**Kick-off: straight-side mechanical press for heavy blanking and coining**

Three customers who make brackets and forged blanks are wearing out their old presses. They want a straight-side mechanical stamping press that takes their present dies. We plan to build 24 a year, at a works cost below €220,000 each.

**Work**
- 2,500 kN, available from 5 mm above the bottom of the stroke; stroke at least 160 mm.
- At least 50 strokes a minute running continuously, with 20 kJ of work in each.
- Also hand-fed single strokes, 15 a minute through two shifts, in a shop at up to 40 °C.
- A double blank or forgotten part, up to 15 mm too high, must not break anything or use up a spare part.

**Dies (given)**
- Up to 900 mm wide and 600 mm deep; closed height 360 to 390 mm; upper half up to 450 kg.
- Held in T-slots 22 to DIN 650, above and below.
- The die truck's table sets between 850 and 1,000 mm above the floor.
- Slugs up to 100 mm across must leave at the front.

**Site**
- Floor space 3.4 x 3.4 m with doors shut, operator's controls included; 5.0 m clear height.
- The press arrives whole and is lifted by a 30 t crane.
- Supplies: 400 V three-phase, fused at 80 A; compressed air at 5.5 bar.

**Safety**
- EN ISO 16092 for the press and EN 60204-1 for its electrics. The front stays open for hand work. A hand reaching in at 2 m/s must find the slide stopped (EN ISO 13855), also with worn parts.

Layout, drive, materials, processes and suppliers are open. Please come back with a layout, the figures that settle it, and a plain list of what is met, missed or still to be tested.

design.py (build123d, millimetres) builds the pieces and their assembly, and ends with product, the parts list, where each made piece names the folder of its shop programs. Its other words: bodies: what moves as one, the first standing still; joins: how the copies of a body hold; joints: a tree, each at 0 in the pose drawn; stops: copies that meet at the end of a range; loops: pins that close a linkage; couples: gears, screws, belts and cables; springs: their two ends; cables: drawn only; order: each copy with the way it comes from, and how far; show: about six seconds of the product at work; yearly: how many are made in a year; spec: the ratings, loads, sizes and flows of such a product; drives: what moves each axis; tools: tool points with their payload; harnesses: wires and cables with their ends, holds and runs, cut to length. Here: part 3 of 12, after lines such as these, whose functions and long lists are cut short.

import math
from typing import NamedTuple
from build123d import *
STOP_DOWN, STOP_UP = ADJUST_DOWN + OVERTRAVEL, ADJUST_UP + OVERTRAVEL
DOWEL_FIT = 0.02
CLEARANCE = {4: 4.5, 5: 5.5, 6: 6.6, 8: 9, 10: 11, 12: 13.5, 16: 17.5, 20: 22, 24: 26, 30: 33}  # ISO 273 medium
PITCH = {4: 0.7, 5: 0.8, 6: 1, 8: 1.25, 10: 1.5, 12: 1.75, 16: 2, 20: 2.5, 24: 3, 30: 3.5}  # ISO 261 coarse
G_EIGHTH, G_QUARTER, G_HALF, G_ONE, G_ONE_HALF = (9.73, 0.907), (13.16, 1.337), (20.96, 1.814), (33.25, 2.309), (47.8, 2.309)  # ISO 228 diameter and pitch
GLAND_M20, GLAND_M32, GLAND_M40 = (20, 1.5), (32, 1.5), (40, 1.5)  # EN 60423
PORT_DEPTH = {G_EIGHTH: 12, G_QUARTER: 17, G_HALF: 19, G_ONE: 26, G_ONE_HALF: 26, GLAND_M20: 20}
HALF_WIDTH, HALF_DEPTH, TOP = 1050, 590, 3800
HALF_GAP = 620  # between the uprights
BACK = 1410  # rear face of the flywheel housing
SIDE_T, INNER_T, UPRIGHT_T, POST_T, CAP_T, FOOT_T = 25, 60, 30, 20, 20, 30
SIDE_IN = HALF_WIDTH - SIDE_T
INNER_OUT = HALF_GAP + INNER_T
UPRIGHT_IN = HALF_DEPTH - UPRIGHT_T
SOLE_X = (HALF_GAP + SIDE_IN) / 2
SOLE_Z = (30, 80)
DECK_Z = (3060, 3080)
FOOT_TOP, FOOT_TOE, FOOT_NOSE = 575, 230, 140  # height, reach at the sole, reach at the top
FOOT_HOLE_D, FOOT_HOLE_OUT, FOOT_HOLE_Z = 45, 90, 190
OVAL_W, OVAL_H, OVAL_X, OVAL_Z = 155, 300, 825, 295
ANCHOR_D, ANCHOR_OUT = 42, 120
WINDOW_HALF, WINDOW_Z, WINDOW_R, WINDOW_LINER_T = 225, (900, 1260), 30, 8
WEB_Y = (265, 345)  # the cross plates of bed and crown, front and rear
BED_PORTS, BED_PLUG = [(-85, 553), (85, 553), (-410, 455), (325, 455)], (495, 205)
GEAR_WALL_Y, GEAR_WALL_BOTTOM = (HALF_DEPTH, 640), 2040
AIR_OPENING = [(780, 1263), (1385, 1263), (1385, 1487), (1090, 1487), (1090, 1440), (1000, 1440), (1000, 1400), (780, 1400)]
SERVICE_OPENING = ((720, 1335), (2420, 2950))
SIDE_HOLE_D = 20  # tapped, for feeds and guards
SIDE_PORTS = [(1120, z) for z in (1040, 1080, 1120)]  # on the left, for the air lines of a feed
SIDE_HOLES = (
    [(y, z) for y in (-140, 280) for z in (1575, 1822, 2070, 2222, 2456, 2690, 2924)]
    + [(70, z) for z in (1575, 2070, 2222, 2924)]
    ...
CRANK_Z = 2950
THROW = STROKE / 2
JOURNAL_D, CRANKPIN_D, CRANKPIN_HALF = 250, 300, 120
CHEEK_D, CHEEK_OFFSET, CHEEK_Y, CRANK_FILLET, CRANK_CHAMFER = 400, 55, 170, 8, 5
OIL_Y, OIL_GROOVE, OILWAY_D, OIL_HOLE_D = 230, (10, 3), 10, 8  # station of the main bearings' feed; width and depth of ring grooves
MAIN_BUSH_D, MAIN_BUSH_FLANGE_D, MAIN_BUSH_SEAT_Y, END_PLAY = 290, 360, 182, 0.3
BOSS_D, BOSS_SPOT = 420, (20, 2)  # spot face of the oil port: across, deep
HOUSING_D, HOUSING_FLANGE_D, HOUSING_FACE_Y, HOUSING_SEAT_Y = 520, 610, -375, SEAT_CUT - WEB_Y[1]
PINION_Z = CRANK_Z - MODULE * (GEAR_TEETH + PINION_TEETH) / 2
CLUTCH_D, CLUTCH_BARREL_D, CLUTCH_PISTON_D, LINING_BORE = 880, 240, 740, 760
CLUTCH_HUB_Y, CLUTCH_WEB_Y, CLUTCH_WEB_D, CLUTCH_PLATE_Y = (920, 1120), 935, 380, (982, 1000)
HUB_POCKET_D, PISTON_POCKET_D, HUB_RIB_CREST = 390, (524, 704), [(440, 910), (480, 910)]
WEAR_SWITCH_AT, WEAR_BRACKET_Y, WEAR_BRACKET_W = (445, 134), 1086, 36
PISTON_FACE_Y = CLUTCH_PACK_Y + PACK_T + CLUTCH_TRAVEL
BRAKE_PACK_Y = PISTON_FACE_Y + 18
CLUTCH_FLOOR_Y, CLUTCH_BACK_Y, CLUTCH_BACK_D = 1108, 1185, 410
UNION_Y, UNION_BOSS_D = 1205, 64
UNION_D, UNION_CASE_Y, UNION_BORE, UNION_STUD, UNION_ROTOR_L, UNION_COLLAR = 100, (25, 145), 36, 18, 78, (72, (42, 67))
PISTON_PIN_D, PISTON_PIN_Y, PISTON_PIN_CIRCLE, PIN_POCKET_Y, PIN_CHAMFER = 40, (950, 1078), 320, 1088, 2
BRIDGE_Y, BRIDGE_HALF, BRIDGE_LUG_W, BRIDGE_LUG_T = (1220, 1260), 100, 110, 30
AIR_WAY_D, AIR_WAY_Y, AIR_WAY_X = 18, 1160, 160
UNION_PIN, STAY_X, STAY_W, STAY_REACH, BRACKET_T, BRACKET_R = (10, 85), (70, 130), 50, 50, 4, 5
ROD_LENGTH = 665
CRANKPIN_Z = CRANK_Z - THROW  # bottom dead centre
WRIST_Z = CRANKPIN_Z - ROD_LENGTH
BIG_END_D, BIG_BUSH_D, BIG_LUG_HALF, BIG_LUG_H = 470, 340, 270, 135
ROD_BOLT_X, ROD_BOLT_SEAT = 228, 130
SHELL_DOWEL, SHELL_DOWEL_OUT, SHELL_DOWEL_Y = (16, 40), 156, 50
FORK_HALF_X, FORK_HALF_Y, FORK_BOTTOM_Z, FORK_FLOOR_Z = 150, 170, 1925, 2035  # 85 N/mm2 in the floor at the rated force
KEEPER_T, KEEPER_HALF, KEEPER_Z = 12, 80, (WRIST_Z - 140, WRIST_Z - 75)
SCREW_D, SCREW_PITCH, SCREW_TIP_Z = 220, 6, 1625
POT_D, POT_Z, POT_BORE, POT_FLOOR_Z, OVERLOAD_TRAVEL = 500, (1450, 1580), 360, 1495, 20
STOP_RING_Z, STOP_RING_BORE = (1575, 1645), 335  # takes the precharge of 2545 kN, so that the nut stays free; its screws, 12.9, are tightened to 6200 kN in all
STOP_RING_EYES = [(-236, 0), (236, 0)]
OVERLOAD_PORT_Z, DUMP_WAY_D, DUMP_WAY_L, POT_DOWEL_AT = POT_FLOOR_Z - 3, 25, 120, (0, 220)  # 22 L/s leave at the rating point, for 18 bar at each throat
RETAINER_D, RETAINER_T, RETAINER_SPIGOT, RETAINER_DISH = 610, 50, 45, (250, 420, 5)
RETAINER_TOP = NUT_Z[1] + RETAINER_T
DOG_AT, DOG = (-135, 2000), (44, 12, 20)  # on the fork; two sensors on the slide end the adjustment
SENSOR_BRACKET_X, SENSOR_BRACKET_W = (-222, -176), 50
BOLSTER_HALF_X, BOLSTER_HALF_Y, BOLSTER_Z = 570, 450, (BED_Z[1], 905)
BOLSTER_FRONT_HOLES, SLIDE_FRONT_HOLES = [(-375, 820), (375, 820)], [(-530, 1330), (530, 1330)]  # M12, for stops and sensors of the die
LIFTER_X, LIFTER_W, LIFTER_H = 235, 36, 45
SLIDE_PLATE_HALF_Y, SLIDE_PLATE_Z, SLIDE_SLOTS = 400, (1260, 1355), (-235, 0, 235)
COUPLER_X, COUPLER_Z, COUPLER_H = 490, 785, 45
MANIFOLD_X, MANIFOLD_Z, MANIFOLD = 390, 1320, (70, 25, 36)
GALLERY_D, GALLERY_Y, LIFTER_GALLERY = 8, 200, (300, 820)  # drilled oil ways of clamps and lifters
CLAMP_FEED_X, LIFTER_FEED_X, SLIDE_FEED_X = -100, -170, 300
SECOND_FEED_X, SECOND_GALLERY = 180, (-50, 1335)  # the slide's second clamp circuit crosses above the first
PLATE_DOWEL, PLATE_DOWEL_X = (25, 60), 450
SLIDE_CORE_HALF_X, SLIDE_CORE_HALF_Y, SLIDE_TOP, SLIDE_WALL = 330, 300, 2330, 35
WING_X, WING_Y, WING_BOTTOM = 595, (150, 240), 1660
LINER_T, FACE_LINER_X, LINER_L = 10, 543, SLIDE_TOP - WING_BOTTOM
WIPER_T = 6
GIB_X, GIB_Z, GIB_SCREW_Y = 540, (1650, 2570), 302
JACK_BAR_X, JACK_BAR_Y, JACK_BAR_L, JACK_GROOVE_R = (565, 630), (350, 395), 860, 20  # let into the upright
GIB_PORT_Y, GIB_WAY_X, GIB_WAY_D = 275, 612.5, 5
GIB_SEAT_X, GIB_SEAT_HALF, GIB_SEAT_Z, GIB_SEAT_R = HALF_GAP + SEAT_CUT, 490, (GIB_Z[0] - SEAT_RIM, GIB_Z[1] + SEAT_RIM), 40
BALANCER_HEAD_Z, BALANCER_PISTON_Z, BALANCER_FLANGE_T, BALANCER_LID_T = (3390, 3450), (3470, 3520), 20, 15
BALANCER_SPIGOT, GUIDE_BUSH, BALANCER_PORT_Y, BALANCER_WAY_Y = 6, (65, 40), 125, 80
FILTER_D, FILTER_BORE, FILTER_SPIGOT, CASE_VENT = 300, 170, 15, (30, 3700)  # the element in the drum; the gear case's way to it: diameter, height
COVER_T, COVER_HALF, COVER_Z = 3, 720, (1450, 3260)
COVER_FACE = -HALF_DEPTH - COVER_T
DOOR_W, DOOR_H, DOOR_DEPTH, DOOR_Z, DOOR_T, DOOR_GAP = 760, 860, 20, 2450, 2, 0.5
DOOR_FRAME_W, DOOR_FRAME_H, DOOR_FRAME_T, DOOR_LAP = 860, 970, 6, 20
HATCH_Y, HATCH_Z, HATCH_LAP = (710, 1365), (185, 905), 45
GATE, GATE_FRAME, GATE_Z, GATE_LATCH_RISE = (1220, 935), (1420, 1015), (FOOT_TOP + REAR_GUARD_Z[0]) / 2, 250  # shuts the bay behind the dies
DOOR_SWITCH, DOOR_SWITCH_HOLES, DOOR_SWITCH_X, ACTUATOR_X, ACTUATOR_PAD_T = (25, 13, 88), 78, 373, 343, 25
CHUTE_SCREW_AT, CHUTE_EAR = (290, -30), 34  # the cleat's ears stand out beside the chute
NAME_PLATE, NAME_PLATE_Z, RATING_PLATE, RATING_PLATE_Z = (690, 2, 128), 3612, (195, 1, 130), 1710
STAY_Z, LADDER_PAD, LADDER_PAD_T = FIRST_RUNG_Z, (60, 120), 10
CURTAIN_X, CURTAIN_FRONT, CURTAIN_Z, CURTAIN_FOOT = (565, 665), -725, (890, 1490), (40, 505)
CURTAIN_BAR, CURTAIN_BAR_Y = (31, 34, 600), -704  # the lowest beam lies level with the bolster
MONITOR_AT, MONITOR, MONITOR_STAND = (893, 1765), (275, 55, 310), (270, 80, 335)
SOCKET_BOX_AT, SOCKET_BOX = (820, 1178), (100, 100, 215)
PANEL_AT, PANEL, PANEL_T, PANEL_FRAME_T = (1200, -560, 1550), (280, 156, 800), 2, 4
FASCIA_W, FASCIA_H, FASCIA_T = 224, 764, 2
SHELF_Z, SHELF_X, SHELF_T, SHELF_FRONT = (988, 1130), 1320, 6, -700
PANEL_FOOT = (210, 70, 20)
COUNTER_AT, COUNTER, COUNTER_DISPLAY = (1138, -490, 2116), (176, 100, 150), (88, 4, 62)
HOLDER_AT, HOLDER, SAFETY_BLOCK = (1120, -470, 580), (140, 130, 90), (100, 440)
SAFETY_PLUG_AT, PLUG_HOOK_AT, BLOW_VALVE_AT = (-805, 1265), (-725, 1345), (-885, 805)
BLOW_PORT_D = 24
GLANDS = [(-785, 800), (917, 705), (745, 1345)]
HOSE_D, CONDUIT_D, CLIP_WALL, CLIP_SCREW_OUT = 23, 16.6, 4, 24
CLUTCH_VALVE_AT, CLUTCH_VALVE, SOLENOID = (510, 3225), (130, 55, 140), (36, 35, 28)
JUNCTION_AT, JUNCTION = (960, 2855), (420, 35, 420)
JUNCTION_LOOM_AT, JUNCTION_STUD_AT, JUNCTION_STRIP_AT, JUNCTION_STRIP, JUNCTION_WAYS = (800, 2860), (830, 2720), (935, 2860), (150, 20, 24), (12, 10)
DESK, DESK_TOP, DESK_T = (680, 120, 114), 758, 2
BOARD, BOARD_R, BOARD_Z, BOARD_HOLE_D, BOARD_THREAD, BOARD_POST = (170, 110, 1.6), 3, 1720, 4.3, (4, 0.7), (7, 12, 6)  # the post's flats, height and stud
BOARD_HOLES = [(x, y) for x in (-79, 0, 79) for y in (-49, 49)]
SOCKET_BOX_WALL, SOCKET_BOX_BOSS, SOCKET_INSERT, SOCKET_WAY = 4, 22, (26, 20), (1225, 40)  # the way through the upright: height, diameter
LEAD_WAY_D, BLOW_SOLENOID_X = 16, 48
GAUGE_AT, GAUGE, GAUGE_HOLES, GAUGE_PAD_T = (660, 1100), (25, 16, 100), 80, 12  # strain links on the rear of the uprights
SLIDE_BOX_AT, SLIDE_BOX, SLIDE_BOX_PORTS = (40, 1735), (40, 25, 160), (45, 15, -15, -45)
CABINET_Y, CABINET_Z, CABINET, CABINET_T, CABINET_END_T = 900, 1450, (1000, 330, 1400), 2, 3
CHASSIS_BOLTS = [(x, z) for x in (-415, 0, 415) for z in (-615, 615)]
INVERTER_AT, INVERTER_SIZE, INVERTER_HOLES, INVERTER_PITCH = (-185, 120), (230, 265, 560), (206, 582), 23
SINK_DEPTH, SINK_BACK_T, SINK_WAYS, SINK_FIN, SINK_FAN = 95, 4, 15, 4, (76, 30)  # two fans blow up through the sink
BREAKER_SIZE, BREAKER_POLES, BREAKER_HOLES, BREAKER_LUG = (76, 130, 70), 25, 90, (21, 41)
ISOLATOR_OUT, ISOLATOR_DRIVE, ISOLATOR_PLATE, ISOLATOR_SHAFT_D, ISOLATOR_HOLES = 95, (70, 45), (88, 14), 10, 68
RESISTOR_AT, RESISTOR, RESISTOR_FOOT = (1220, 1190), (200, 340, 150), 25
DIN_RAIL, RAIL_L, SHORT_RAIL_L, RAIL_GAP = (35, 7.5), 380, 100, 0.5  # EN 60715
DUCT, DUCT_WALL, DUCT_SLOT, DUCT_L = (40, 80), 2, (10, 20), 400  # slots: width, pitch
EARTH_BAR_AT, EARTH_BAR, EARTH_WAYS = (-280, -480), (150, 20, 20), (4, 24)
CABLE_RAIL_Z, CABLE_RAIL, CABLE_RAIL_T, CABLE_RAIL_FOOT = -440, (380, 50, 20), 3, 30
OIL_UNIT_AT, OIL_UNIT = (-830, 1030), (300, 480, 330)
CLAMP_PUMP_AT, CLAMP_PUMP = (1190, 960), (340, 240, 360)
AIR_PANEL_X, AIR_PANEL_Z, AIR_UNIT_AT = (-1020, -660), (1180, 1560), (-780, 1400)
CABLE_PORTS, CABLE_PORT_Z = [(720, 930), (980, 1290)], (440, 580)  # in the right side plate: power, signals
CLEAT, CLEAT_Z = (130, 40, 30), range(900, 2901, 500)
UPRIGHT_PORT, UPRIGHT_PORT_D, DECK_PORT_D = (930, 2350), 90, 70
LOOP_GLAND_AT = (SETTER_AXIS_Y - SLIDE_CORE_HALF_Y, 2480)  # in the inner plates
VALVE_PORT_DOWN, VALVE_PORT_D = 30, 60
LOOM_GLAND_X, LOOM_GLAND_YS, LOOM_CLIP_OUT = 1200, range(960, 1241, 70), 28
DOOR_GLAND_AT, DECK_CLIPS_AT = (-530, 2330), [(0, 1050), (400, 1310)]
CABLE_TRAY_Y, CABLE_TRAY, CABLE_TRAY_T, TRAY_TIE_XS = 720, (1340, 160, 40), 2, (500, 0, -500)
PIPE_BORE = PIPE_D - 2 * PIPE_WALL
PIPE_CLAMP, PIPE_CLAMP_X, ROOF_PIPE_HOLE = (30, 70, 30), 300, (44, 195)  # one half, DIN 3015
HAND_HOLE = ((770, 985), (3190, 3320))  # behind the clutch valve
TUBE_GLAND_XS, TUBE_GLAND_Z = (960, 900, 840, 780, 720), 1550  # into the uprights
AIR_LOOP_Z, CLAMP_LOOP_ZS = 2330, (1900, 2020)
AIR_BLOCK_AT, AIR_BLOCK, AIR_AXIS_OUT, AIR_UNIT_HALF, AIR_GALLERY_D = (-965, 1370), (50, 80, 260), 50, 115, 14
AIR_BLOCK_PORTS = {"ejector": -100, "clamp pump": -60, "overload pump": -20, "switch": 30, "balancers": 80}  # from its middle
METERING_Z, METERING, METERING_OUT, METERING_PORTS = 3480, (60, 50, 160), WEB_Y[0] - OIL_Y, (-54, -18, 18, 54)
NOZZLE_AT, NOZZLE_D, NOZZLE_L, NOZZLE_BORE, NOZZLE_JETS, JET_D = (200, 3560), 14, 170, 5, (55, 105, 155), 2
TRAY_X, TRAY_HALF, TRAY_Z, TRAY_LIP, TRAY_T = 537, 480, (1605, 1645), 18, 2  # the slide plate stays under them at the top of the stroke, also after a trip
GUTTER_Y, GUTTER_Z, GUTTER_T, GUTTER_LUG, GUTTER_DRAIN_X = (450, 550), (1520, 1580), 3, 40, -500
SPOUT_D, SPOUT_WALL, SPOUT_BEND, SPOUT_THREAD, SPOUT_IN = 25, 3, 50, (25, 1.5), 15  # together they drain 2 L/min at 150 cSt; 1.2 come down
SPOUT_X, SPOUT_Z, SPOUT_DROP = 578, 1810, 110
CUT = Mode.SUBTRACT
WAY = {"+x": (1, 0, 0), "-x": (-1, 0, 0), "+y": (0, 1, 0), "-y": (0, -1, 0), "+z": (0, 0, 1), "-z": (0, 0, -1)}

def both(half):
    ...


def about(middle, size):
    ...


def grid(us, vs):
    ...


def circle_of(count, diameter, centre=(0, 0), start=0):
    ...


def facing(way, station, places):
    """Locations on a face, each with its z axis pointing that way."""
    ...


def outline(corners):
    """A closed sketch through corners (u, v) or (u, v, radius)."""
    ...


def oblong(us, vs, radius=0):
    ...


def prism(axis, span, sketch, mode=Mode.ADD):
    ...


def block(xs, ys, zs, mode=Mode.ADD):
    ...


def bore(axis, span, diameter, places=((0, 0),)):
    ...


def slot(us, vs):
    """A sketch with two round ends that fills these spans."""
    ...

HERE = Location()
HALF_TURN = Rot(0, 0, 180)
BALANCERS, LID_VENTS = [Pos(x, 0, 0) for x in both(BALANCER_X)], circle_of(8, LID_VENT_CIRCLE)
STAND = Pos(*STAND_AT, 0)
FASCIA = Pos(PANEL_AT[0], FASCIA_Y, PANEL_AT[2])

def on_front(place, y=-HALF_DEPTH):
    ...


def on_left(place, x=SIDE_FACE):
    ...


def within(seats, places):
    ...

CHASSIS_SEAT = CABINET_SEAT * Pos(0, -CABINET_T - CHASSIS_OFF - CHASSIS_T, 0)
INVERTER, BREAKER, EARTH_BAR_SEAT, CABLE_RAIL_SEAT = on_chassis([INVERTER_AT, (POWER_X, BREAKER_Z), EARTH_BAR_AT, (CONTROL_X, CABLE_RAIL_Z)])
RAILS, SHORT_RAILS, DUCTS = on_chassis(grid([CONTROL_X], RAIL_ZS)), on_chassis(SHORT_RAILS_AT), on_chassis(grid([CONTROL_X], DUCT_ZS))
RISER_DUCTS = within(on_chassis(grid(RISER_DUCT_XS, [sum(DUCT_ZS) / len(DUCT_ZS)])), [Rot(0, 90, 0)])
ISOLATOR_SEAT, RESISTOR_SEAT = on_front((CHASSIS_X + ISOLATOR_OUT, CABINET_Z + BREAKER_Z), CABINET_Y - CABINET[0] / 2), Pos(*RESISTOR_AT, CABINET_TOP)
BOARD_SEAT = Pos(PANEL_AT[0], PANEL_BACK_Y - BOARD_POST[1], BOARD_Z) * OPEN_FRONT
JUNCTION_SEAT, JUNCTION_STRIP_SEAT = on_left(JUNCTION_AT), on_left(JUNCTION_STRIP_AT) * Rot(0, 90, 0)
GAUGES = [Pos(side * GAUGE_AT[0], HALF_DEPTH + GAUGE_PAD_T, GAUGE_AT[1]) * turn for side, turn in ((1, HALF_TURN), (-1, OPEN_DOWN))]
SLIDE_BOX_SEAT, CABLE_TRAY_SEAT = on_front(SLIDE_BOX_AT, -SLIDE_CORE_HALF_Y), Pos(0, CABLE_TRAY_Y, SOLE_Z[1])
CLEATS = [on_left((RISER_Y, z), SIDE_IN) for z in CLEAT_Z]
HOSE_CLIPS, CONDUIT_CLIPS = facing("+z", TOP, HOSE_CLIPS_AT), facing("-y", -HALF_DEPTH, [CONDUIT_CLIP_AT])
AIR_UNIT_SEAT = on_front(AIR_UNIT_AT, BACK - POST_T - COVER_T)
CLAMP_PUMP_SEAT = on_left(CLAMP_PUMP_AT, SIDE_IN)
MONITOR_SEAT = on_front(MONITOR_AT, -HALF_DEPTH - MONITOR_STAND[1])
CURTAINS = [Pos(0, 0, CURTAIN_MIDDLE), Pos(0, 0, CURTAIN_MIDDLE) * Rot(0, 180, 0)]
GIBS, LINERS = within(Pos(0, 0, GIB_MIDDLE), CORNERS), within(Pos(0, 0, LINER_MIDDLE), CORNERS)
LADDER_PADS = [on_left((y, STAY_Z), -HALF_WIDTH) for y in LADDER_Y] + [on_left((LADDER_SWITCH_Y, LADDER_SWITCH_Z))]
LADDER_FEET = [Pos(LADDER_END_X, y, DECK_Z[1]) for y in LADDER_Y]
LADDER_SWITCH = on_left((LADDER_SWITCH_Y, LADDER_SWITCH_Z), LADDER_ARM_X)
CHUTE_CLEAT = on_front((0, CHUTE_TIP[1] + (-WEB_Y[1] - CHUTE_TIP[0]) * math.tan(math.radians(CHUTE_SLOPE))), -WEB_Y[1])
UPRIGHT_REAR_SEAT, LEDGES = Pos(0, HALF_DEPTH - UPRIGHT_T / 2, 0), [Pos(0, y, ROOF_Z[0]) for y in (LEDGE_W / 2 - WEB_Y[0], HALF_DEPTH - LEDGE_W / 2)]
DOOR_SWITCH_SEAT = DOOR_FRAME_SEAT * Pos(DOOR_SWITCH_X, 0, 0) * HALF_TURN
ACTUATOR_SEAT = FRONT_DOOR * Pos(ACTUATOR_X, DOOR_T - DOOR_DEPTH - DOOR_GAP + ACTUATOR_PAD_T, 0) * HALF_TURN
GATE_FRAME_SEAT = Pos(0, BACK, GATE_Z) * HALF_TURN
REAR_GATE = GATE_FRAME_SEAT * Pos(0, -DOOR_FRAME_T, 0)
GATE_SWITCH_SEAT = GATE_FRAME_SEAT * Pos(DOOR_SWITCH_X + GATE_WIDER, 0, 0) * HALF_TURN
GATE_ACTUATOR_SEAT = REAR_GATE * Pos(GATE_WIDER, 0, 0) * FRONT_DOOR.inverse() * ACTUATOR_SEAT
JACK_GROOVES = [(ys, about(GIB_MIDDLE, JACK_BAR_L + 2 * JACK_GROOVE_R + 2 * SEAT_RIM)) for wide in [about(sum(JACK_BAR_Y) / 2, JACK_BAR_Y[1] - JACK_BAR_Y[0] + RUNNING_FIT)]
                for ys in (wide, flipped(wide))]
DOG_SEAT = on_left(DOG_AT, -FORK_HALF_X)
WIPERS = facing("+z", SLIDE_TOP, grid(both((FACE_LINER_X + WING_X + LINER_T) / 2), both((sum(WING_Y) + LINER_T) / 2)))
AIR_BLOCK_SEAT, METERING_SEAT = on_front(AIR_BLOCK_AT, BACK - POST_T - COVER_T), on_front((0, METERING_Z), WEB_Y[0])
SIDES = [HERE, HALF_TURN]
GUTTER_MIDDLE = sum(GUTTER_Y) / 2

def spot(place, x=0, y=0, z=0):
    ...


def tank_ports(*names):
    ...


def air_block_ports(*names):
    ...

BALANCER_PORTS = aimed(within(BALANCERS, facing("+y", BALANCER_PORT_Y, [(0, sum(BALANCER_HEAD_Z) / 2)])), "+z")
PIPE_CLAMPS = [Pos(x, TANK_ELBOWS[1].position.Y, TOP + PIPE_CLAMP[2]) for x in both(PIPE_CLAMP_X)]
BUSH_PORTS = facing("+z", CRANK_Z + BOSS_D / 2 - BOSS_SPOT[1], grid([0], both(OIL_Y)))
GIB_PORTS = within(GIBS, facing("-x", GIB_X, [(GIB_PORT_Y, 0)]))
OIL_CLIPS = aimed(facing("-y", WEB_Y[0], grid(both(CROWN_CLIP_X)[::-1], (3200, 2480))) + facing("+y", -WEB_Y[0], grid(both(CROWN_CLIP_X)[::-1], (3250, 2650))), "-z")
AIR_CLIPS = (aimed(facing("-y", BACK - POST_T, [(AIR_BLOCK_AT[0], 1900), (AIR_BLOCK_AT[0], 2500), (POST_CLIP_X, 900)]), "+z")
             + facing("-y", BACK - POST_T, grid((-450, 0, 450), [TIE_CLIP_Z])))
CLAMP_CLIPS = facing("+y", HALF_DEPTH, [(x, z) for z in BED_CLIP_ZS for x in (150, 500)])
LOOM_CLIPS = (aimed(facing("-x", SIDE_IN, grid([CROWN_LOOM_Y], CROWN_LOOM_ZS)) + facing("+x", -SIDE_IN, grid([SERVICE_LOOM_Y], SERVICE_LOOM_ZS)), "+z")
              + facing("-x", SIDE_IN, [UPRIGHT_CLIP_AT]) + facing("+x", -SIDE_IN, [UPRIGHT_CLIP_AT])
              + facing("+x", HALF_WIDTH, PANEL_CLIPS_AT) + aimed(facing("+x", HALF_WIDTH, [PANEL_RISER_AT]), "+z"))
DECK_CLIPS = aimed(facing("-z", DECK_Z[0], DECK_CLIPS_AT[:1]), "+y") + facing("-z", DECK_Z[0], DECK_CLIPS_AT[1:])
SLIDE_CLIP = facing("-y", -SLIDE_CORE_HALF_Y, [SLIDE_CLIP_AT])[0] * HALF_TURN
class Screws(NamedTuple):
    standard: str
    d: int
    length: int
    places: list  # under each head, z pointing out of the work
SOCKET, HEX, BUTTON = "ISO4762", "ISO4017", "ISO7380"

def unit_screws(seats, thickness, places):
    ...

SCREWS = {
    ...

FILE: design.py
    "Screen screw": Screws(BUTTON, 8, 16, [place for x in both(HALF_GAP + 25) for place in facing("+y", GEAR_WALL_Y[1] + COVER_T, grid([x], (2100, 2550, 2950)))
                                           + facing("-z", DECK_Z[0] - COVER_T, grid([x], (950, 1200)))]),
    "Strip screw": Screws(BUTTON, 6, 16, [place for way in ("+x", "-x") for place in facing(
        way, WAY[way][0] * (COVER_T - HALF_GAP), grid([BACK - POST_T / 2], range(1700, 2901, 400)))]),
    "Door switch screw": Screws(SOCKET, 4, 16, unit_screws([DOOR_SWITCH_SEAT, ACTUATOR_SEAT], DOOR_SWITCH[1] - 2, grid([0], both(DOOR_SWITCH_HOLES / 2)))),
    "Gate switch screw": Screws(SOCKET, 4, 16, unit_screws([GATE_SWITCH_SEAT, GATE_ACTUATOR_SEAT], DOOR_SWITCH[1] - 2, grid([0], both(DOOR_SWITCH_HOLES / 2)))),
    "Gate frame screw": Screws(BUTTON, 10, 20, unit_screws(GATE_FRAME_SEAT, DOOR_FRAME_T, grid(both(GATE_FRAME[0] / 2 - 35), (-420, 0, 420)))),
    "Gate pane screw": Screws(BUTTON, 8, 16, unit_screws(REAR_GATE, DOOR_DEPTH + DOOR_GAP, grid((-485, 0, 485), both(365)) + grid(both(485), [0]))),
    "Chute screw": Screws(HEX, 10, 25, unit_screws(CHUTE_CLEAT, COVER_T, grid(both(CHUTE_SCREW_AT[0]), CHUTE_SCREW_AT[1:]))),
    "Ladder pad bolt": Screws(HEX, 10, 25, unit_screws(LADDER_PADS[:2], LADDER_PAD_T, grid([0], both(42)))),
    "Ladder foot bolt": Screws(HEX, 12, 25, within(LADDER_FEET, facing("+z", LADDER_PAD_T, [(55, 0), (90, 0)]))),
    "Switch arm screw": Screws(BUTTON, 10, 16, unit_screws(LADDER_PADS[2], LADDER_PAD_T, grid([0], both(42)))),
    "Ladder switch screw": Screws(SOCKET, 5, 35, unit_screws(LADDER_SWITCH, 25, grid(both(10), [0]))),
    "Clutch valve screw": Screws(SOCKET, 6, 60, unit_screws(on_left(CLUTCH_VALVE_AT), CLUTCH_VALVE[1], grid(both(52), both(55)))),
    "Junction screw": Screws(SOCKET, 6, 40, unit_screws(on_left(JUNCTION_AT), JUNCTION[1], grid(both(190), both(190)))),
    "Curtain guard screw": Screws(BUTTON, 10, 20, within(CURTAINS, facing("-y", COVER_FACE, grid([688], both(225))))),
    "Curtain screw": Screws(BUTTON, 6, 12, within(CURTAINS, facing("+x", CURTAIN_X[1], grid([CURTAIN_BAR_Y], both(250))))),
    "Name plate screw": Screws(BUTTON, 5, 10, unit_screws(on_front((0, NAME_PLATE_Z), -WEB_Y[1]), NAME_PLATE[1], grid(both(333), both(52)))),
    "Desk screw": Screws(BUTTON, 5, 10, within([STAND, STAND * HALF_TURN], facing("+x", DESK[0] / 2, grid(both(35), [DESK_TOP - DESK[2] + 20])))),
    "Monitor stand screw": Screws(SOCKET, 8, 20, unit_screws(on_front(MONITOR_AT), COVER_T, grid(both(105), both(120)))),
    "Monitor screw": Screws(SOCKET, 5, 60, unit_screws(MONITOR_SEAT, MONITOR[1], grid(both(80), both(145)))),
    "Socket box screw": Screws(SOCKET, 6, 25, unit_screws(on_front(SOCKET_BOX_AT), 10, grid([-38], both(92)))),
    "Shelf bolt": Screws(HEX, 12, 25, facing("+x", HALF_WIDTH + SHELF_T, grid([-535], (1015, 1085)))),
    "Panel foot screw": Screws(SOCKET, 8, 20, facing("-z", SHELF_Z[1] - SHELF_T, grid(about(PANEL_AT[0], 170), [-650]))),
    "Panel box screw": Screws(HEX, 8, 16, facing("+z", PANEL_AT[2] - PANEL[2] / 2 + PANEL_T, grid(about(PANEL_AT[0], 110), [-630]))),
    "Fascia screw": Screws(BUTTON, 5, 10, within(FASCIA, facing("-y", 0, grid(both(FASCIA_W / 2 - 7), (-372, -100, 100, 372))))),
    "Counter screw": Screws(SOCKET, 6, 16, facing("+x", HALF_WIDTH + 4, grid([COUNTER_AT[1] + 15], about(COUNTER_AT[2], 100)))),
    "Holder screw": Screws(BUTTON, 8, 16, facing("+x", HALF_WIDTH + COVER_T, grid(about(HOLDER_AT[1], 70), [HOLDER_AT[2] + 65]))),
    "Safety socket screw": Screws(SOCKET, 6, 16, unit_screws(on_front(SAFETY_PLUG_AT), 6, grid(both(30), both(30)))),
    "Plug hook screw": Screws(SOCKET, 6, 16, unit_screws(on_front(PLUG_HOOK_AT), 6, grid([0], both(12)))),
    "Blow valve screw": Screws(SOCKET, 6, 60, unit_screws(on_front(BLOW_VALVE_AT), 40, grid(both(20), [0]))),
    "Cabinet bolt": Screws(HEX, 10, 45, within(CHASSIS_SEAT, facing("-y", 0, CHASSIS_BOLTS))),
    "Inverter screw": Screws(SOCKET, 6, 16, unit_screws(INVERTER, SINK_BACK_T, grid(*(both(size / 2) for size in INVERTER_HOLES)))),
    "Breaker screw": Screws(SOCKET, 5, 80, unit_screws(BREAKER, BREAKER_SIZE[2], grid(both(BREAKER_POLES / 2), both(BREAKER_HOLES / 2)))),
    "Rail screw": Screws(BUTTON, 5, 10, unit_screws(RAILS, 1, grid(both(RAIL_L / 2 - 12), [0])) + unit_screws(SHORT_RAILS, 1, grid(both(SHORT_RAIL_L / 2 - 12), [0]))),
    "Duct screw": Screws(BUTTON, 5, 10, unit_screws(DUCTS, DUCT_WALL, grid(both(150), [0])) + unit_screws(RISER_DUCTS, DUCT_WALL, grid((-280, 0, 280), [0]))),
    "Earth bar screw": Screws(SOCKET, 6, 25, unit_screws(EARTH_BAR_SEAT, EARTH_BAR[1], grid(both(EARTH_BAR[0] / 2 - 10), [0]))),
    "Cable rail screw": Screws(BUTTON, 6, 12, unit_screws(CABLE_RAIL_SEAT, CABLE_RAIL_T, grid(both(CABLE_RAIL[0] / 2 + CABLE_RAIL_FOOT - 10), [0]))),
    "Isolator screw": Screws(BUTTON, 5, 10, within(ISOLATOR_SEAT, facing("+y", CABINET_T, grid([0], both(ISOLATOR_HOLES / 2))))),
    "Resistor screw": Screws(BUTTON, 6, 12, within(RESISTOR_SEAT, facing("+z", 2, grid(both(RESISTOR[0] / 2 - 20), both((RESISTOR[1] + RESISTOR_FOOT) / 2))))),
    "Board screw": Screws(SOCKET, 4, 8, within(BOARD_SEAT, facing("+z", BOARD[2], BOARD_HOLES))),
    "Junction strip screw": Screws(SOCKET, 4, 25, unit_screws(JUNCTION_STRIP_SEAT, JUNCTION_STRIP[1], grid(both(JUNCTION_STRIP[0] / 2 - 7), [0]))),
    "Gauge screw": Screws(SOCKET, 6, 25, unit_screws(GAUGES, GAUGE[1], grid([0], both(GAUGE_HOLES / 2)))),
    "Slide box screw": Screws(SOCKET, 5, 35, unit_screws(SLIDE_BOX_SEAT, SLIDE_BOX[1], grid([0], both(SLIDE_BOX[2] / 2 - 12)))),
    "Cable tray screw": Screws(BUTTON, 8, 16, within(CABLE_TRAY_SEAT, facing("+z", CABLE_TRAY_T, grid(both(CABLE_TRAY[0] / 2 - 22), [-4])))),
    "Loom clip screw": Screws(BUTTON, 6, 16, within(LOOM_CLIPS, [Pos(0, LOOM_CLIP_OUT, CLIP_WALL)])),
    "Deck clip screw": Screws(BUTTON, 6, 12, within(DECK_CLIPS, [Pos(0, CLIP_SCREW_OUT, CLIP_WALL)])),
    "Slide clip screw": Screws(BUTTON, 6, 12, [SLIDE_CLIP * Pos(0, CLIP_SCREW_OUT, CLIP_WALL)]),
    "Oil unit bolt": Screws(HEX, 10, 25, facing("+z", SOLE_Z[1] + 6, grid(about(OIL_UNIT_AT[0], 240), about(OIL_UNIT_AT[1], OIL_UNIT[1] + 40)))),
    "Clamp pump screw": Screws(HEX, 10, 25, unit_screws(CLAMP_PUMP_SEAT, 10, grid(both(130), both(CLAMP_PUMP[2] / 2 + 15)))),
    "Cleat screw": Screws(SOCKET, 8, 55, unit_screws(CLEATS, CLEAT[1], [(0, 0)])),
    "Clip screw": Screws(BUTTON, 6, 16, within(HOSE_CLIPS + CONDUIT_CLIPS, facing("+z", CLIP_WALL, [(0, CLIP_SCREW_OUT)]))),
    "Air panel screw": Screws(BUTTON, 8, 16, facing("-y", BACK - POST_T - COVER_T, grid((AIR_PANEL_X[0] + 40, AIR_PANEL_X[1] - 20), (AIR_PANEL_Z[0] + 20, AIR_PANEL_Z[1] - 20)))),
    "Air unit screw": Screws(SOCKET, 8, 20, unit_screws(AIR_UNIT_SEAT, 5, grid([0], both(55)))),
    "Union stay screw": Screws(SOCKET, 8, 20, facing("+y", BRIDGE_Y[1] + BRACKET_T, grid([STAY_X[1] - 18], about(PINION_Z, 24)))),
    "Wear bracket screw": Screws(SOCKET, 6, 16, facing("+z", PINION_Z + BRIDGE_HALF + BRACKET_T, grid(about(WEAR_SWITCH_AT[0], 16), [sum(BRIDGE_Y) / 2]))),
    "Dog screw": Screws(SOCKET, 6, 16, unit_screws(DOG_SEAT, 5, grid(both(13), [0]))),
    "Sensor bracket screw": Screws(SOCKET, 6, 16, facing("+z", RETAINER_TOP + BRACKET_T, grid([SENSOR_BRACKET_X[0] + 14], about(DOG_AT[0], 24)))),
    "Wiper screw": Screws(BUTTON, 6, 16, within(WIPERS, facing("+z", WIPER_T, grid([0], both(20))))),
    "Tray screw": Screws(BUTTON, 6, 12, within(SIDES, facing("-x", HALF_GAP - TRAY_T, grid(both(TRAY_HALF - 90), [TRAY_Z[1] - 10])))),
    "Gutter screw": Screws(BUTTON, 8, 16, [place for way in ("+x", "-x") for place in facing(
        way, WAY[way][0] * (GUTTER_T - HALF_GAP), grid(about(GUTTER_MIDDLE, 70), [GUTTER_Z[0] - 24]))]),
    "Metering block screw": Screws(SOCKET, 6, 60, unit_screws(METERING_SEAT, METERING[1], grid([12], both(36)))),
    "Air block screw": Screws(SOCKET, 6, 100, unit_screws(AIR_BLOCK_SEAT, AIR_BLOCK[1], grid([-17], (-80, 5)))),

    "Pipe clamp screw": Screws(SOCKET, 6, 70, within(PIPE_CLAMPS, facing("+z", PIPE_CLAMP[2], grid([0], both(26))))),
    "Oil clip screw": Screws(BUTTON, 6, 16, within(OIL_CLIPS, [Pos(0, CLIP_SCREW_OUT, CLIP_WALL)])),
    "Air clip screw": Screws(BUTTON, 6, 16, within(AIR_CLIPS, [Pos(0, CLIP_SCREW_OUT, CLIP_WALL)])),
    "Clamp clip screw": Screws(BUTTON, 6, 16, within(CLAMP_CLIPS, [Pos(0, CLIP_SCREW_OUT, CLIP_WALL)])),
}


def screw_holes(name, seat, diameter, span):
    """Holes on the axes of those screws of a set that reach the piece, which stands at seat."""
    with Locations(*[seat.inverse() * place * Pos(0, 0, sum(span) / 2) for place in SCREWS[name].places]):
        Cylinder(diameter / 2, span[1] - span[0], mode=CUT)


def tapped(*names, seat=HERE):
    for name in names:
        _, d, length, _ = SCREWS[name]
        screw_holes(name, seat, d, (-length - 3 * PITCH[d], 0))


def counterbore(d):
    return math.ceil(1.5 * d + 2)


def cleared(*names, seat=HERE, sunk=0):
    """Clearance holes, counterbored if the head lies sunk."""
    for name in names:
        _, d, length, _ = SCREWS[name]
        screw_holes(name, seat, CLEARANCE[d], (-length, 0))
        if sunk:
            screw_holes(name, seat, counterbore(d), (0, sunk))


# ======== Drilled ways, ports, dowel holes and lifting threads ========

class Drilling(NamedTuple):
    d: float
    depth: float
    places: list  # at each mouth, z pointing out of the work
    thread: tuple = ()
    thread_depth: float = 0


def ported(size, d, depth, places):
    return Drilling(d, depth, places, size, PORT_DEPTH[size])


def through_threads(size, thickness, places):
    return Drilling(0, 0, places, size, thickness + 2 * size[1])


def eye_threads(d, places):  # for eye bolts, DIN 580
    return Drilling(0, 0, places, (d, PITCH[d]), 2 * d)


def rim_ports(diameter, y, count=2):
    """Two or four places at even steps on a rim about the pinion's axis."""
    level = facing("-x", -diameter / 2, [(y, PINION_Z)]) + facing("+x", diameter / 2, [(y, PINION_Z)])
    return (level + facing("-z", PINION_Z - diameter / 2, [(0, y)]) + facing("+z", PINION_Z + diameter / 2, [(0, y)]))[:count]


def plate_ends(ys, z):
    return within(SIDES, facing("+x", BOLSTER_HALF_X, grid(ys, [z])))


def dowel_seats(dowel, way, station, places, fit=0):
    return Drilling(dowel[0] - fit, dowel[1] / 2 + (0 if fit else 2), facing(way, station, places))


OILWAY_Z = CRANK_Z - THROW / 2
CAP_DOWELS, PLATE_DOWELS = grid(both(ROD_BOLT_X), [0]), grid(both(PLATE_DOWEL_X), [0])

DRILLINGS = {
    # Oil: main bushes, crankshaft, big end, rod, wrist pin; it then runs over the fork to thread and worm
    "Bush feed": ported(G_EIGHTH, OIL_HOLE_D, (BOSS_D - JOURNAL_D) / 2, BUSH_PORTS),
    "Bush vent": Drilling(OIL_HOLE_D, WEB_Y[1] - CHEEK_Y, facing("+y", WEB_Y[1], [(0, CRANK_Z - (JOURNAL_D + MAIN_BUSH_D) / 4)])),
    "Crank oilway": ported(G_QUARTER, OILWAY_D, WEB_Y[1] + OIL_Y + 10, facing("-y", -WEB_Y[1], [(0, OILWAY_Z)])),
    "Journal inlet": Drilling(OIL_HOLE_D, (JOURNAL_D - THROW) / 2, facing("-z", CRANK_Z - JOURNAL_D / 2, grid([0], both(OIL_Y)))),
    "Crankpin outlet": Drilling(OIL_HOLE_D, (CRANKPIN_D - THROW) / 2, facing("+z", CRANKPIN_Z + CRANKPIN_D / 2, [(0, 0)])),
    "Rod oilway": Drilling(OIL_HOLE_D, ROD_LENGTH - CRANKPIN_D / 2, facing("+z", CRANKPIN_Z - CRANKPIN_D / 2, [(0, 0)])),
    "Worm feed": Drilling(OILWAY_D, RETAINER_T + RETAINER_SPIGOT, facing("+z", RETAINER_TOP, grid(both(195), [0]))),
    "Worm bath drain": ported(G_QUARTER, OILWAY_D, 60, facing("+y", SLIDE_CORE_HALF_Y, [(0, STOP_RING_Z[1] + 5)])),
    "Spout port": Drilling(SPOUT_D - 2 * SPOUT_WALL, 55, within(SIDES, facing("+x", SLIDE_CORE_HALF_X + SLIDE_WALL, [(0, SPOUT_Z)])), SPOUT_THREAD, SPOUT_IN + 6),
    "Nozzle port": Drilling(0, 0, facing("-y", WEB_Y[0], [NOZZLE_AT]) + facing("+y", WEB_Y[1], [NOZZLE_AT]), G_EIGHTH, PORT_DEPTH[G_EIGHTH]),
    "Nozzle way": Drilling(OIL_HOLE_D, WEB_Y[1] - WEB_Y[0], facing("-y", WEB_Y[0], [NOZZLE_AT])),
    "Gear case vent": Drilling(CASE_VENT[0], WEB_Y[1] - WEB_Y[0], facing("-y", WEB_Y[0], [(0, CASE_VENT[1])])),
    "Gib feed": ported(G_EIGHTH, GIB_WAY_D, GIB_WAY_X - GIB_X + 1, GIB_PORTS),
    "Gib way": Drilling(GIB_WAY_D, GIB_PORT_Y - WING_Y[0] + 5, within(GIBS, facing("-y", WING_Y[0], [(GIB_WAY_X, 0)])), (6, 1), 10),
    "Gib face outlet": Drilling(4, GIB_PORT_Y - WING_Y[1], within(GIBS, facing("-y", WING_Y[1], [((FACE_LINER_X + WING_X) / 2, 0)]))),
    "Gib side outlet": Drilling(4, GIB_WAY_X - WING_X, within(GIBS, facing("-x", WING_X, [(sum(WING_Y) / 2, 0)]))),
    # Air
    "Union port": ported(G_ONE_HALF, UNION_BORE, UNION_Y - AIR_WAY_Y + AIR_WAY_D, facing("+y", UNION_Y, [(0, PINION_Z)])),
    "Clutch air way": ported(G_HALF, AIR_WAY_D, HUB_POCKET_D / 2 - 12, rim_ports(HUB_POCKET_D, AIR_WAY_Y, 4)),
    "Clutch air outlet": Drilling(AIR_WAY_D - 1, AIR_WAY_Y - CLUTCH_FLOOR_Y, facing("-y", CLUTCH_FLOOR_Y, circle_of(4, 2 * AIR_WAY_X, (0, PINION_Z)))),
    "Balancer port": ported(G_ONE, PIPE_BORE, BALANCER_PORT_Y - BALANCER_WAY_Y + 12, BALANCER_PORTS),
    "Balancer way": Drilling(PIPE_BORE - 2, BALANCER_HEAD_Z[1] + BALANCER_SPIGOT - sum(BALANCER_HEAD_Z) / 2,
                             within(BALANCERS, facing("+z", BALANCER_HEAD_Z[1] + BALANCER_SPIGOT, [(0, BALANCER_WAY_Y)]))),
    "Air gallery": ported(G_HALF, AIR_GALLERY_D, AIR_BLOCK[2] - 20, within(AIR_BLOCK_SEAT, facing("+z", AIR_BLOCK[2] / 2, [(0, -AIR_AXIS_OUT)]))),
    "Air block inlet": ported(G_HALF, 12, AIR_BLOCK[0] / 2, within(AIR_BLOCK_SEAT, facing("+x", AIR_BLOCK[0] / 2, [(-AIR_AXIS_OUT, AIR_UNIT_AT[1] - AIR_BLOCK_AT[1])]))),
    "Air block outlet": ported(G_QUARTER, 10, AIR_BLOCK[1] - AIR_AXIS_OUT, air_block_ports(*AIR_BLOCK_PORTS)),
    # Hydraulics
    "Bolster gallery": ported(G_QUARTER, GALLERY_D, BOLSTER_HALF_Y, within(SIDES, facing("-y", -BOLSTER_HALF_Y, grid(both(COUPLER_X), [COUPLER_Z])))),
    "Bolster cross way": ported(G_QUARTER, OILWAY_D, BOLSTER_HALF_X + COUPLER_X + 10, facing("-x", -BOLSTER_HALF_X, [(GALLERY_Y, COUPLER_Z)])),
    "Bolster feed": ported(G_QUARTER, GALLERY_D, BOLSTER_HALF_Y - GALLERY_Y, facing("+y", BOLSTER_HALF_Y, [(CLAMP_FEED_X, COUPLER_Z)])),
    "Lifter cross way": ported(G_QUARTER, OILWAY_D, BOLSTER_HALF_X + LIFTER_X + 10, facing("-x", -BOLSTER_HALF_X, [LIFTER_GALLERY])),
    "Lifter feed": ported(G_QUARTER, GALLERY_D, BOLSTER_HALF_Y - LIFTER_GALLERY[0], facing("+y", BOLSTER_HALF_Y, [(LIFTER_FEED_X, LIFTER_GALLERY[1])])),
    "Lifter outlet": Drilling(6, BOLSTER_Z[1] - LIFTER_H - LIFTER_GALLERY[1], facing("+z", BOLSTER_Z[1] - LIFTER_H, grid(both(LIFTER_X), [LIFTER_GALLERY[0]]))),
    # The slide's first circuit holds the front left and the rear right clamp, its second the other two
    "Slide gallery": Drilling(GALLERY_D, SLIDE_PLATE_HALF_Y - GALLERY_Y, within(SIDES, facing("-y", -SLIDE_PLATE_HALF_Y, [(-MANIFOLD_X, MANIFOLD_Z)]))),
    "Slide cross way": ported(G_QUARTER, OILWAY_D, BOLSTER_HALF_X + SLIDE_FEED_X + 10, facing("-x", -BOLSTER_HALF_X, [(-GALLERY_Y, MANIFOLD_Z)])),
    "Slide branch": ported(G_QUARTER, OILWAY_D, BOLSTER_HALF_X - SLIDE_FEED_X + 10, facing("+x", BOLSTER_HALF_X, [(GALLERY_Y, MANIFOLD_Z)])),
    "Slide feed": ported(G_QUARTER, GALLERY_D, SLIDE_PLATE_HALF_Y + GALLERY_Y, facing("+y", SLIDE_PLATE_HALF_Y, [(SLIDE_FEED_X, MANIFOLD_Z)])),
    "Second front gallery": Drilling(GALLERY_D, SLIDE_PLATE_HALF_Y + SECOND_GALLERY[0] + 10, facing("-y", -SLIDE_PLATE_HALF_Y, [(MANIFOLD_X, MANIFOLD_Z)])),
    "Second rear gallery": Drilling(GALLERY_D, SLIDE_PLATE_HALF_Y - SECOND_GALLERY[0] + 10, facing("+y", SLIDE_PLATE_HALF_Y, [(-MANIFOLD_X, MANIFOLD_Z)])),
    "Second cross way": ported(G_QUARTER, OILWAY_D, BOLSTER_HALF_X + MANIFOLD_X + 10, facing("-x", -BOLSTER_HALF_X, [SECOND_GALLERY])),
    "Second link": ported(G_QUARTER, 6, SLIDE_PLATE_Z[1] - MANIFOLD_Z, facing("+z", SLIDE_PLATE_Z[1], grid(both(MANIFOLD_X), SECOND_GALLERY[:1]))),
    "Second feed": ported(G_QUARTER, GALLERY_D, SLIDE_PLATE_HALF_Y - SECOND_GALLERY[0], facing("+y", SLIDE_PLATE_HALF_Y, [(SECOND_FEED_X, SECOND_GALLERY[1])])),
    # Frame
    "Side hole": through_threads((SIDE_HOLE_D, PITCH[SIDE_HOLE_D]), SIDE_T, facing("-x", -HALF_WIDTH, SIDE_HOLES) + facing("+x", HALF_WIDTH, SIDE_HOLES)),
    "Panel foot thread": through_threads((8, PITCH[8]), SHELF_T + PANEL_FOOT[2], SCREWS["Panel foot screw"].places + SCREWS["Panel box screw"].places),
    "Side port": through_threads(G_HALF, SIDE_T, facing("-x", -HALF_WIDTH, SIDE_PORTS)),
    "Bed port": ported(G_HALF, AIR_WAY_D, WEB_Y[1] - WEB_Y[0], facing("-y", -WEB_Y[1], BED_PORTS)),
    "Bed drain": ported(G_ONE, PIPE_BORE, WEB_Y[1] - WEB_Y[0], facing("-y", -WEB_Y[1], [BED_PLUG])),
    "Anchor hole": Drilling(ANCHOR_D, SOLE_Z[1] - SOLE_Z[0], facing("+z", SOLE_Z[1], grid(both(SOLE_X), (-HALF_DEPTH - ANCHOR_OUT, BACK + ANCHOR_OUT)))),
    "Blow valve port": Drilling(BLOW_PORT_D, UPRIGHT_T, facing("-y", -HALF_DEPTH, [BLOW_VALVE_AT])),
    "Lead way": Drilling(LEAD_WAY_D, UPRIGHT_T, facing("-y", -HALF_DEPTH, [(BLOW_VALVE_AT[0] - BLOW_SOLENOID_X, BLOW_VALVE_AT[1]), SAFETY_PLUG_AT])),
    "Socket way": Drilling(SOCKET_WAY[1], UPRIGHT_T, facing("-y", -HALF_DEPTH, [(SOCKET_BOX_AT[0], SOCKET_WAY[0])])),
    "Front gland port": through_threads(GLAND_M20, UPRIGHT_T, facing("-y", -HALF_DEPTH, GLANDS)),
    "Rear gland port": through_threads(GLAND_M20, UPRIGHT_T, facing("+y", HALF_DEPTH, grid(TUBE_GLAND_XS, [TUBE_GLAND_Z]))),
    "Deck gland port": through_threads(GLAND_M20, DECK_Z[1] - DECK_Z[0], facing("+z", DECK_Z[1], [spot(tank_ports("feed")[1])[:2]])),
    "Loop gland port": ported(GLAND_M20, 17, INNER_T, facing("-x", HALF_GAP, [(-OIL_Y, METERING_Z + METERING_PORTS[-1]), DOOR_GLAND_AT])
                              + facing("-x", GIB_SEAT_X, [LOOP_GLAND_AT] + grid([-LOOP_GLAND_AT[0]], (LOOP_GLAND_AT[1], AIR_LOOP_Z, *CLAMP_LOOP_ZS)))),
    "Board post thread": through_threads(BOARD_THREAD, PANEL_T, within(BOARD_SEAT, facing("+z", -BOARD_POST[1], BOARD_HOLES))),
    # Dowels are tight in the lower piece and slide in the upper one
    "Rod dowel seat": dowel_seats(SHELL_DOWEL, "+z", CRANKPIN_Z, CAP_DOWELS, DOWEL_FIT),
    "Cap dowel seat": dowel_seats(SHELL_DOWEL, "-z", CRANKPIN_Z, CAP_DOWELS),
    "Bed dowel seat": dowel_seats(PLATE_DOWEL, "+z", BOLSTER_Z[0], PLATE_DOWELS, DOWEL_FIT),
    "Bolster dowel seat": dowel_seats(PLATE_DOWEL, "-z", BOLSTER_Z[0], PLATE_DOWELS[:1]),
    "Slide plate dowel seat": dowel_seats(PLATE_DOWEL, "+z", SLIDE_PLATE_Z[1], PLATE_DOWELS, DOWEL_FIT),
    "Slide dowel seat": dowel_seats(PLATE_DOWEL, "-z", SLIDE_PLATE_Z[1], PLATE_DOWELS[:1]),
    "Well dowel seat": dowel_seats(PLATE_DOWEL, "+z", POT_Z[0], [POT_DOWEL_AT], DOWEL_FIT),
    "Pot dowel seat": dowel_seats(PLATE_DOWEL, "-z", POT_Z[0], [POT_DOWEL_AT]),
    # Handling
    "Crankshaft eye": eye_threads(24, facing("-y", -WEB_Y[1], [(0, CRANK_Z)])),
    "Housing eye": eye_threads(16, facing("+z", CRANK_Z + HOUSING_FLANGE_D / 2, [(0, (HOUSING_FACE_Y - WEB_Y[1]) / 2)])),
    "Clutch hub eye": eye_threads(12, facing("+y", CLUTCH_PLATE_Y[1], circle_of(2, PISTON_PIN_CIRCLE, (0, PINION_Z)))),
    "Clutch piston eye": eye_threads(10, rim_ports(CLUTCH_D, (PISTON_FACE_Y + BRAKE_PACK_Y) / 2)),
    "Clutch cylinder eye": eye_threads(16, facing("+y", CLUTCH_BACK_Y, circle_of(2, PISTON_PIN_CIRCLE, (0, PINION_Z), 45))),
    "Cap eye": eye_threads(20, facing("+z", CRANKPIN_Z + BIG_END_D / 2, [(0, 0)])),
    "Wrist pin eye": eye_threads(20, facing("-y", -FORK_HALF_Y - 2 * KEEPER_T, [(0, WRIST_Z)])),
    "Retainer eye": eye_threads(16, facing("+z", RETAINER_TOP, grid(both(250), [0]))),
    "Pot eye": eye_threads(12, facing("+z", POT_FLOOR_Z, [(0, 0)])),
    "Overload piston eye": eye_threads(10, facing("+z", SCREW_TIP_Z - STOP_UP, [(0, 0)])),
    "Stop ring eye": Drilling(8, STOP_RING_Z[1] - POT_Z[1], facing("+z", STOP_RING_Z[1], STOP_RING_EYES), (10, PITCH[10]), 20),
    "Slide plate eye": eye_threads(20, plate_ends(both(100), sum(SLIDE_PLATE_Z) / 2)),
    "Bolster eye": eye_threads(24, plate_ends(both(100), sum(BOLSTER_Z) / 2)),
    "Bolster front hole": eye_threads(12, facing("-y", -BOLSTER_HALF_Y, BOLSTER_FRONT_HOLES)),
    "Slide front hole": eye_threads(12, facing("-y", -SLIDE_PLATE_HALF_Y, SLIDE_FRONT_HOLES)),
    "Gib eye": eye_threads(12, facing("-z", GIB_Z[0], [(580, GIB_SCREW_Y)]) + facing("+z", GIB_Z[1], [(580, GIB_SCREW_Y)])),
}


def drilled(*names, seat=HERE):
    for d, depth, places, size, thread_depth in (DRILLINGS[name] for name in names):
        with Locations(*[seat.inverse() * place for place in places]):
            if d:
                bore("z", (-depth, 0), d)
            if size:
                bore("z", (-thread_depth, 0), size[0])


def mouths(*names):
    return [place for name in names for place in DRILLINGS[name].places]


# ======== Frame: flame-cut plate, arc welded, stress-relieved, then machined ========
# The cross plates of bed and crown have 20 mm fillet welds on both sides; seams in the outer faces are gouged, filled and ground flush.

def side_plate_blank(span):
    front = [(-HALF_DEPTH - FOOT_TOE, SOLE_Z[0]), (-HALF_DEPTH - FOOT_TOE, SOLE_Z[1]), (-HALF_DEPTH - FOOT_NOSE, FOOT_TOP), (-HALF_DEPTH, FOOT_TOP)]
    rear = [(BACK, FOOT_TOP), (BACK + FOOT_NOSE, FOOT_TOP), (BACK + FOOT_TOE, SOLE_Z[1]), (BACK + FOOT_TOE, SOLE_Z[0])]
    prism("x", span, outline(front + [(-HALF_DEPTH, TOP), (HALF_DEPTH, TOP), (HALF_DEPTH, DECK_Z[1]), (BACK, DECK_Z[1])] + rear))
    prism("x", span, oblong(both(WINDOW_HALF), WINDOW_Z, WINDOW_R), CUT)
    bore("x", span, FOOT_HOLE_D, grid((-HALF_DEPTH - FOOT_HOLE_OUT, BACK + FOOT_HOLE_OUT), [FOOT_HOLE_Z]))


def valve_opening():
    return slot(about(CLUTCH_VALVE_AT[0], VALVE_PORT_D), about(CLUTCH_VALVE_AT[1], 2 * VALVE_PORT_DOWN + VALVE_PORT_D))


def make_left_side_plate():
    span = (-HALF_WIDTH, -SIDE_IN)
    with BuildPart() as plate:
        side_plate_blank(span)
        prism("x", span, outline([(*corner, 12) for corner in AIR_OPENING]), CUT)
        prism("x", span, oblong(*SERVICE_OPENING, 60), CUT)
        prism("x", span, oblong(*[(a + HATCH_LAP, b - HATCH_LAP) for a, b in (HATCH_Y, HATCH_Z)], 40), CUT)
        drilled("Side hole", "Side port")
        prism("x", span, valve_opening(), CUT)
        tapped("Side cover screw", "Hatch screw", "Ladder pad bolt", "Loom clip screw")
    return plate.part


def make_right_side_plate():
    span = (SIDE_IN, HALF_WIDTH)
    with BuildPart() as plate:
        side_plate_blank(span)
        drilled("Side hole")
        for port in CABLE_PORTS:
            prism("x", span, oblong(port, CABLE_PORT_Z, 40), CUT)
        tapped("Shelf bolt", "Counter screw", "Holder screw", "Clamp pump screw", "Cleat screw", "Cabinet bolt", "Loom clip screw")
    return plate.part


def make_inner_plate():
    span = (HALF_GAP, INNER_OUT)
    with BuildPart() as plate:
        block(span, both(UPRIGHT_IN), (SOLE_Z[1], TOP))
        prism("x", span, oblong(both(WINDOW_HALF), WINDOW_Z, WINDOW_R), CUT)
        prism("x", (HALF_GAP, GIB_SEAT_X), oblong(both(GIB_SEAT_HALF), GIB_SEAT_Z, GIB_SEAT_R), CUT)
        for ys, zs in JACK_GROOVES:
            prism("x", (HALF_GAP, JACK_BAR_X[1]), oblong(ys, zs, JACK_GROOVE_R), CUT)
        tapped("Gib screw", "Jack bar screw", "Tray screw")
        for side in SIDES:
            tapped("Gutter screw", seat=side)
        drilled("Loop gland port")
    return plate.part


def upright_plate_blank(side, span):
    block((side * HALF_GAP, side * SIDE_IN), span, (SOLE_Z[1], TOP))
    with BuildSketch() as oval:
        with Locations((side * OVAL_X, OVAL_Z)):
            SlotOverall(OVAL_H, OVAL_W, rotation=90)
    prism("y", span, oval.sketch, CUT)


def make_upright_front(side):
    span = (-HALF_DEPTH, -UPRIGHT_IN)
    with BuildPart() as plate:
        upright_plate_blank(side, span)
        drilled("Front gland port", *(["Socket way"] if side > 0 else ["Blow valve port", "Lead way"]))
        tapped("Front cover screw", "Curtain guard screw")
        tapped(*(("Monitor stand screw", "Socket box screw") if side > 0 else ("Safety socket screw", "Plug hook screw", "Blow valve screw", "Clip screw")))
    return plate.part


def make_left_upright_front():
    return make_upright_front(-1)


def make_right_upright_front():
    return make_upright_front(1)


def make_upright_rear():
    with BuildPart() as plate:
        upright_plate_blank(1, both(UPRIGHT_T / 2))
        bore("y", both(UPRIGHT_T / 2), UPRIGHT_PORT_D, [UPRIGHT_PORT])
        drilled("Rear gland port", seat=UPRIGHT_REAR_SEAT)
        prism("y", both(UPRIGHT_T / 2), oblong(*HAND_HOLE, 50), CUT)
    return plate.part


def make_upright_cap(side):
    with BuildPart() as cap:
        block((side * INNER_OUT, side * SIDE_IN), both(UPRIGHT_IN), (TOP - CAP_T, TOP))
        tapped("Surge tank bolt" if side > 0 else "Balance tank bolt")
        if side < 0:
            bore("z", (TOP - CAP_T, TOP), 30, [spot(tank_ports("feed")[0])[:2]])
    return cap.part


def make_left_upright_cap():
    return make_upright_cap(-1)


def make_right_upright_cap():
    return make_upright_cap(1)
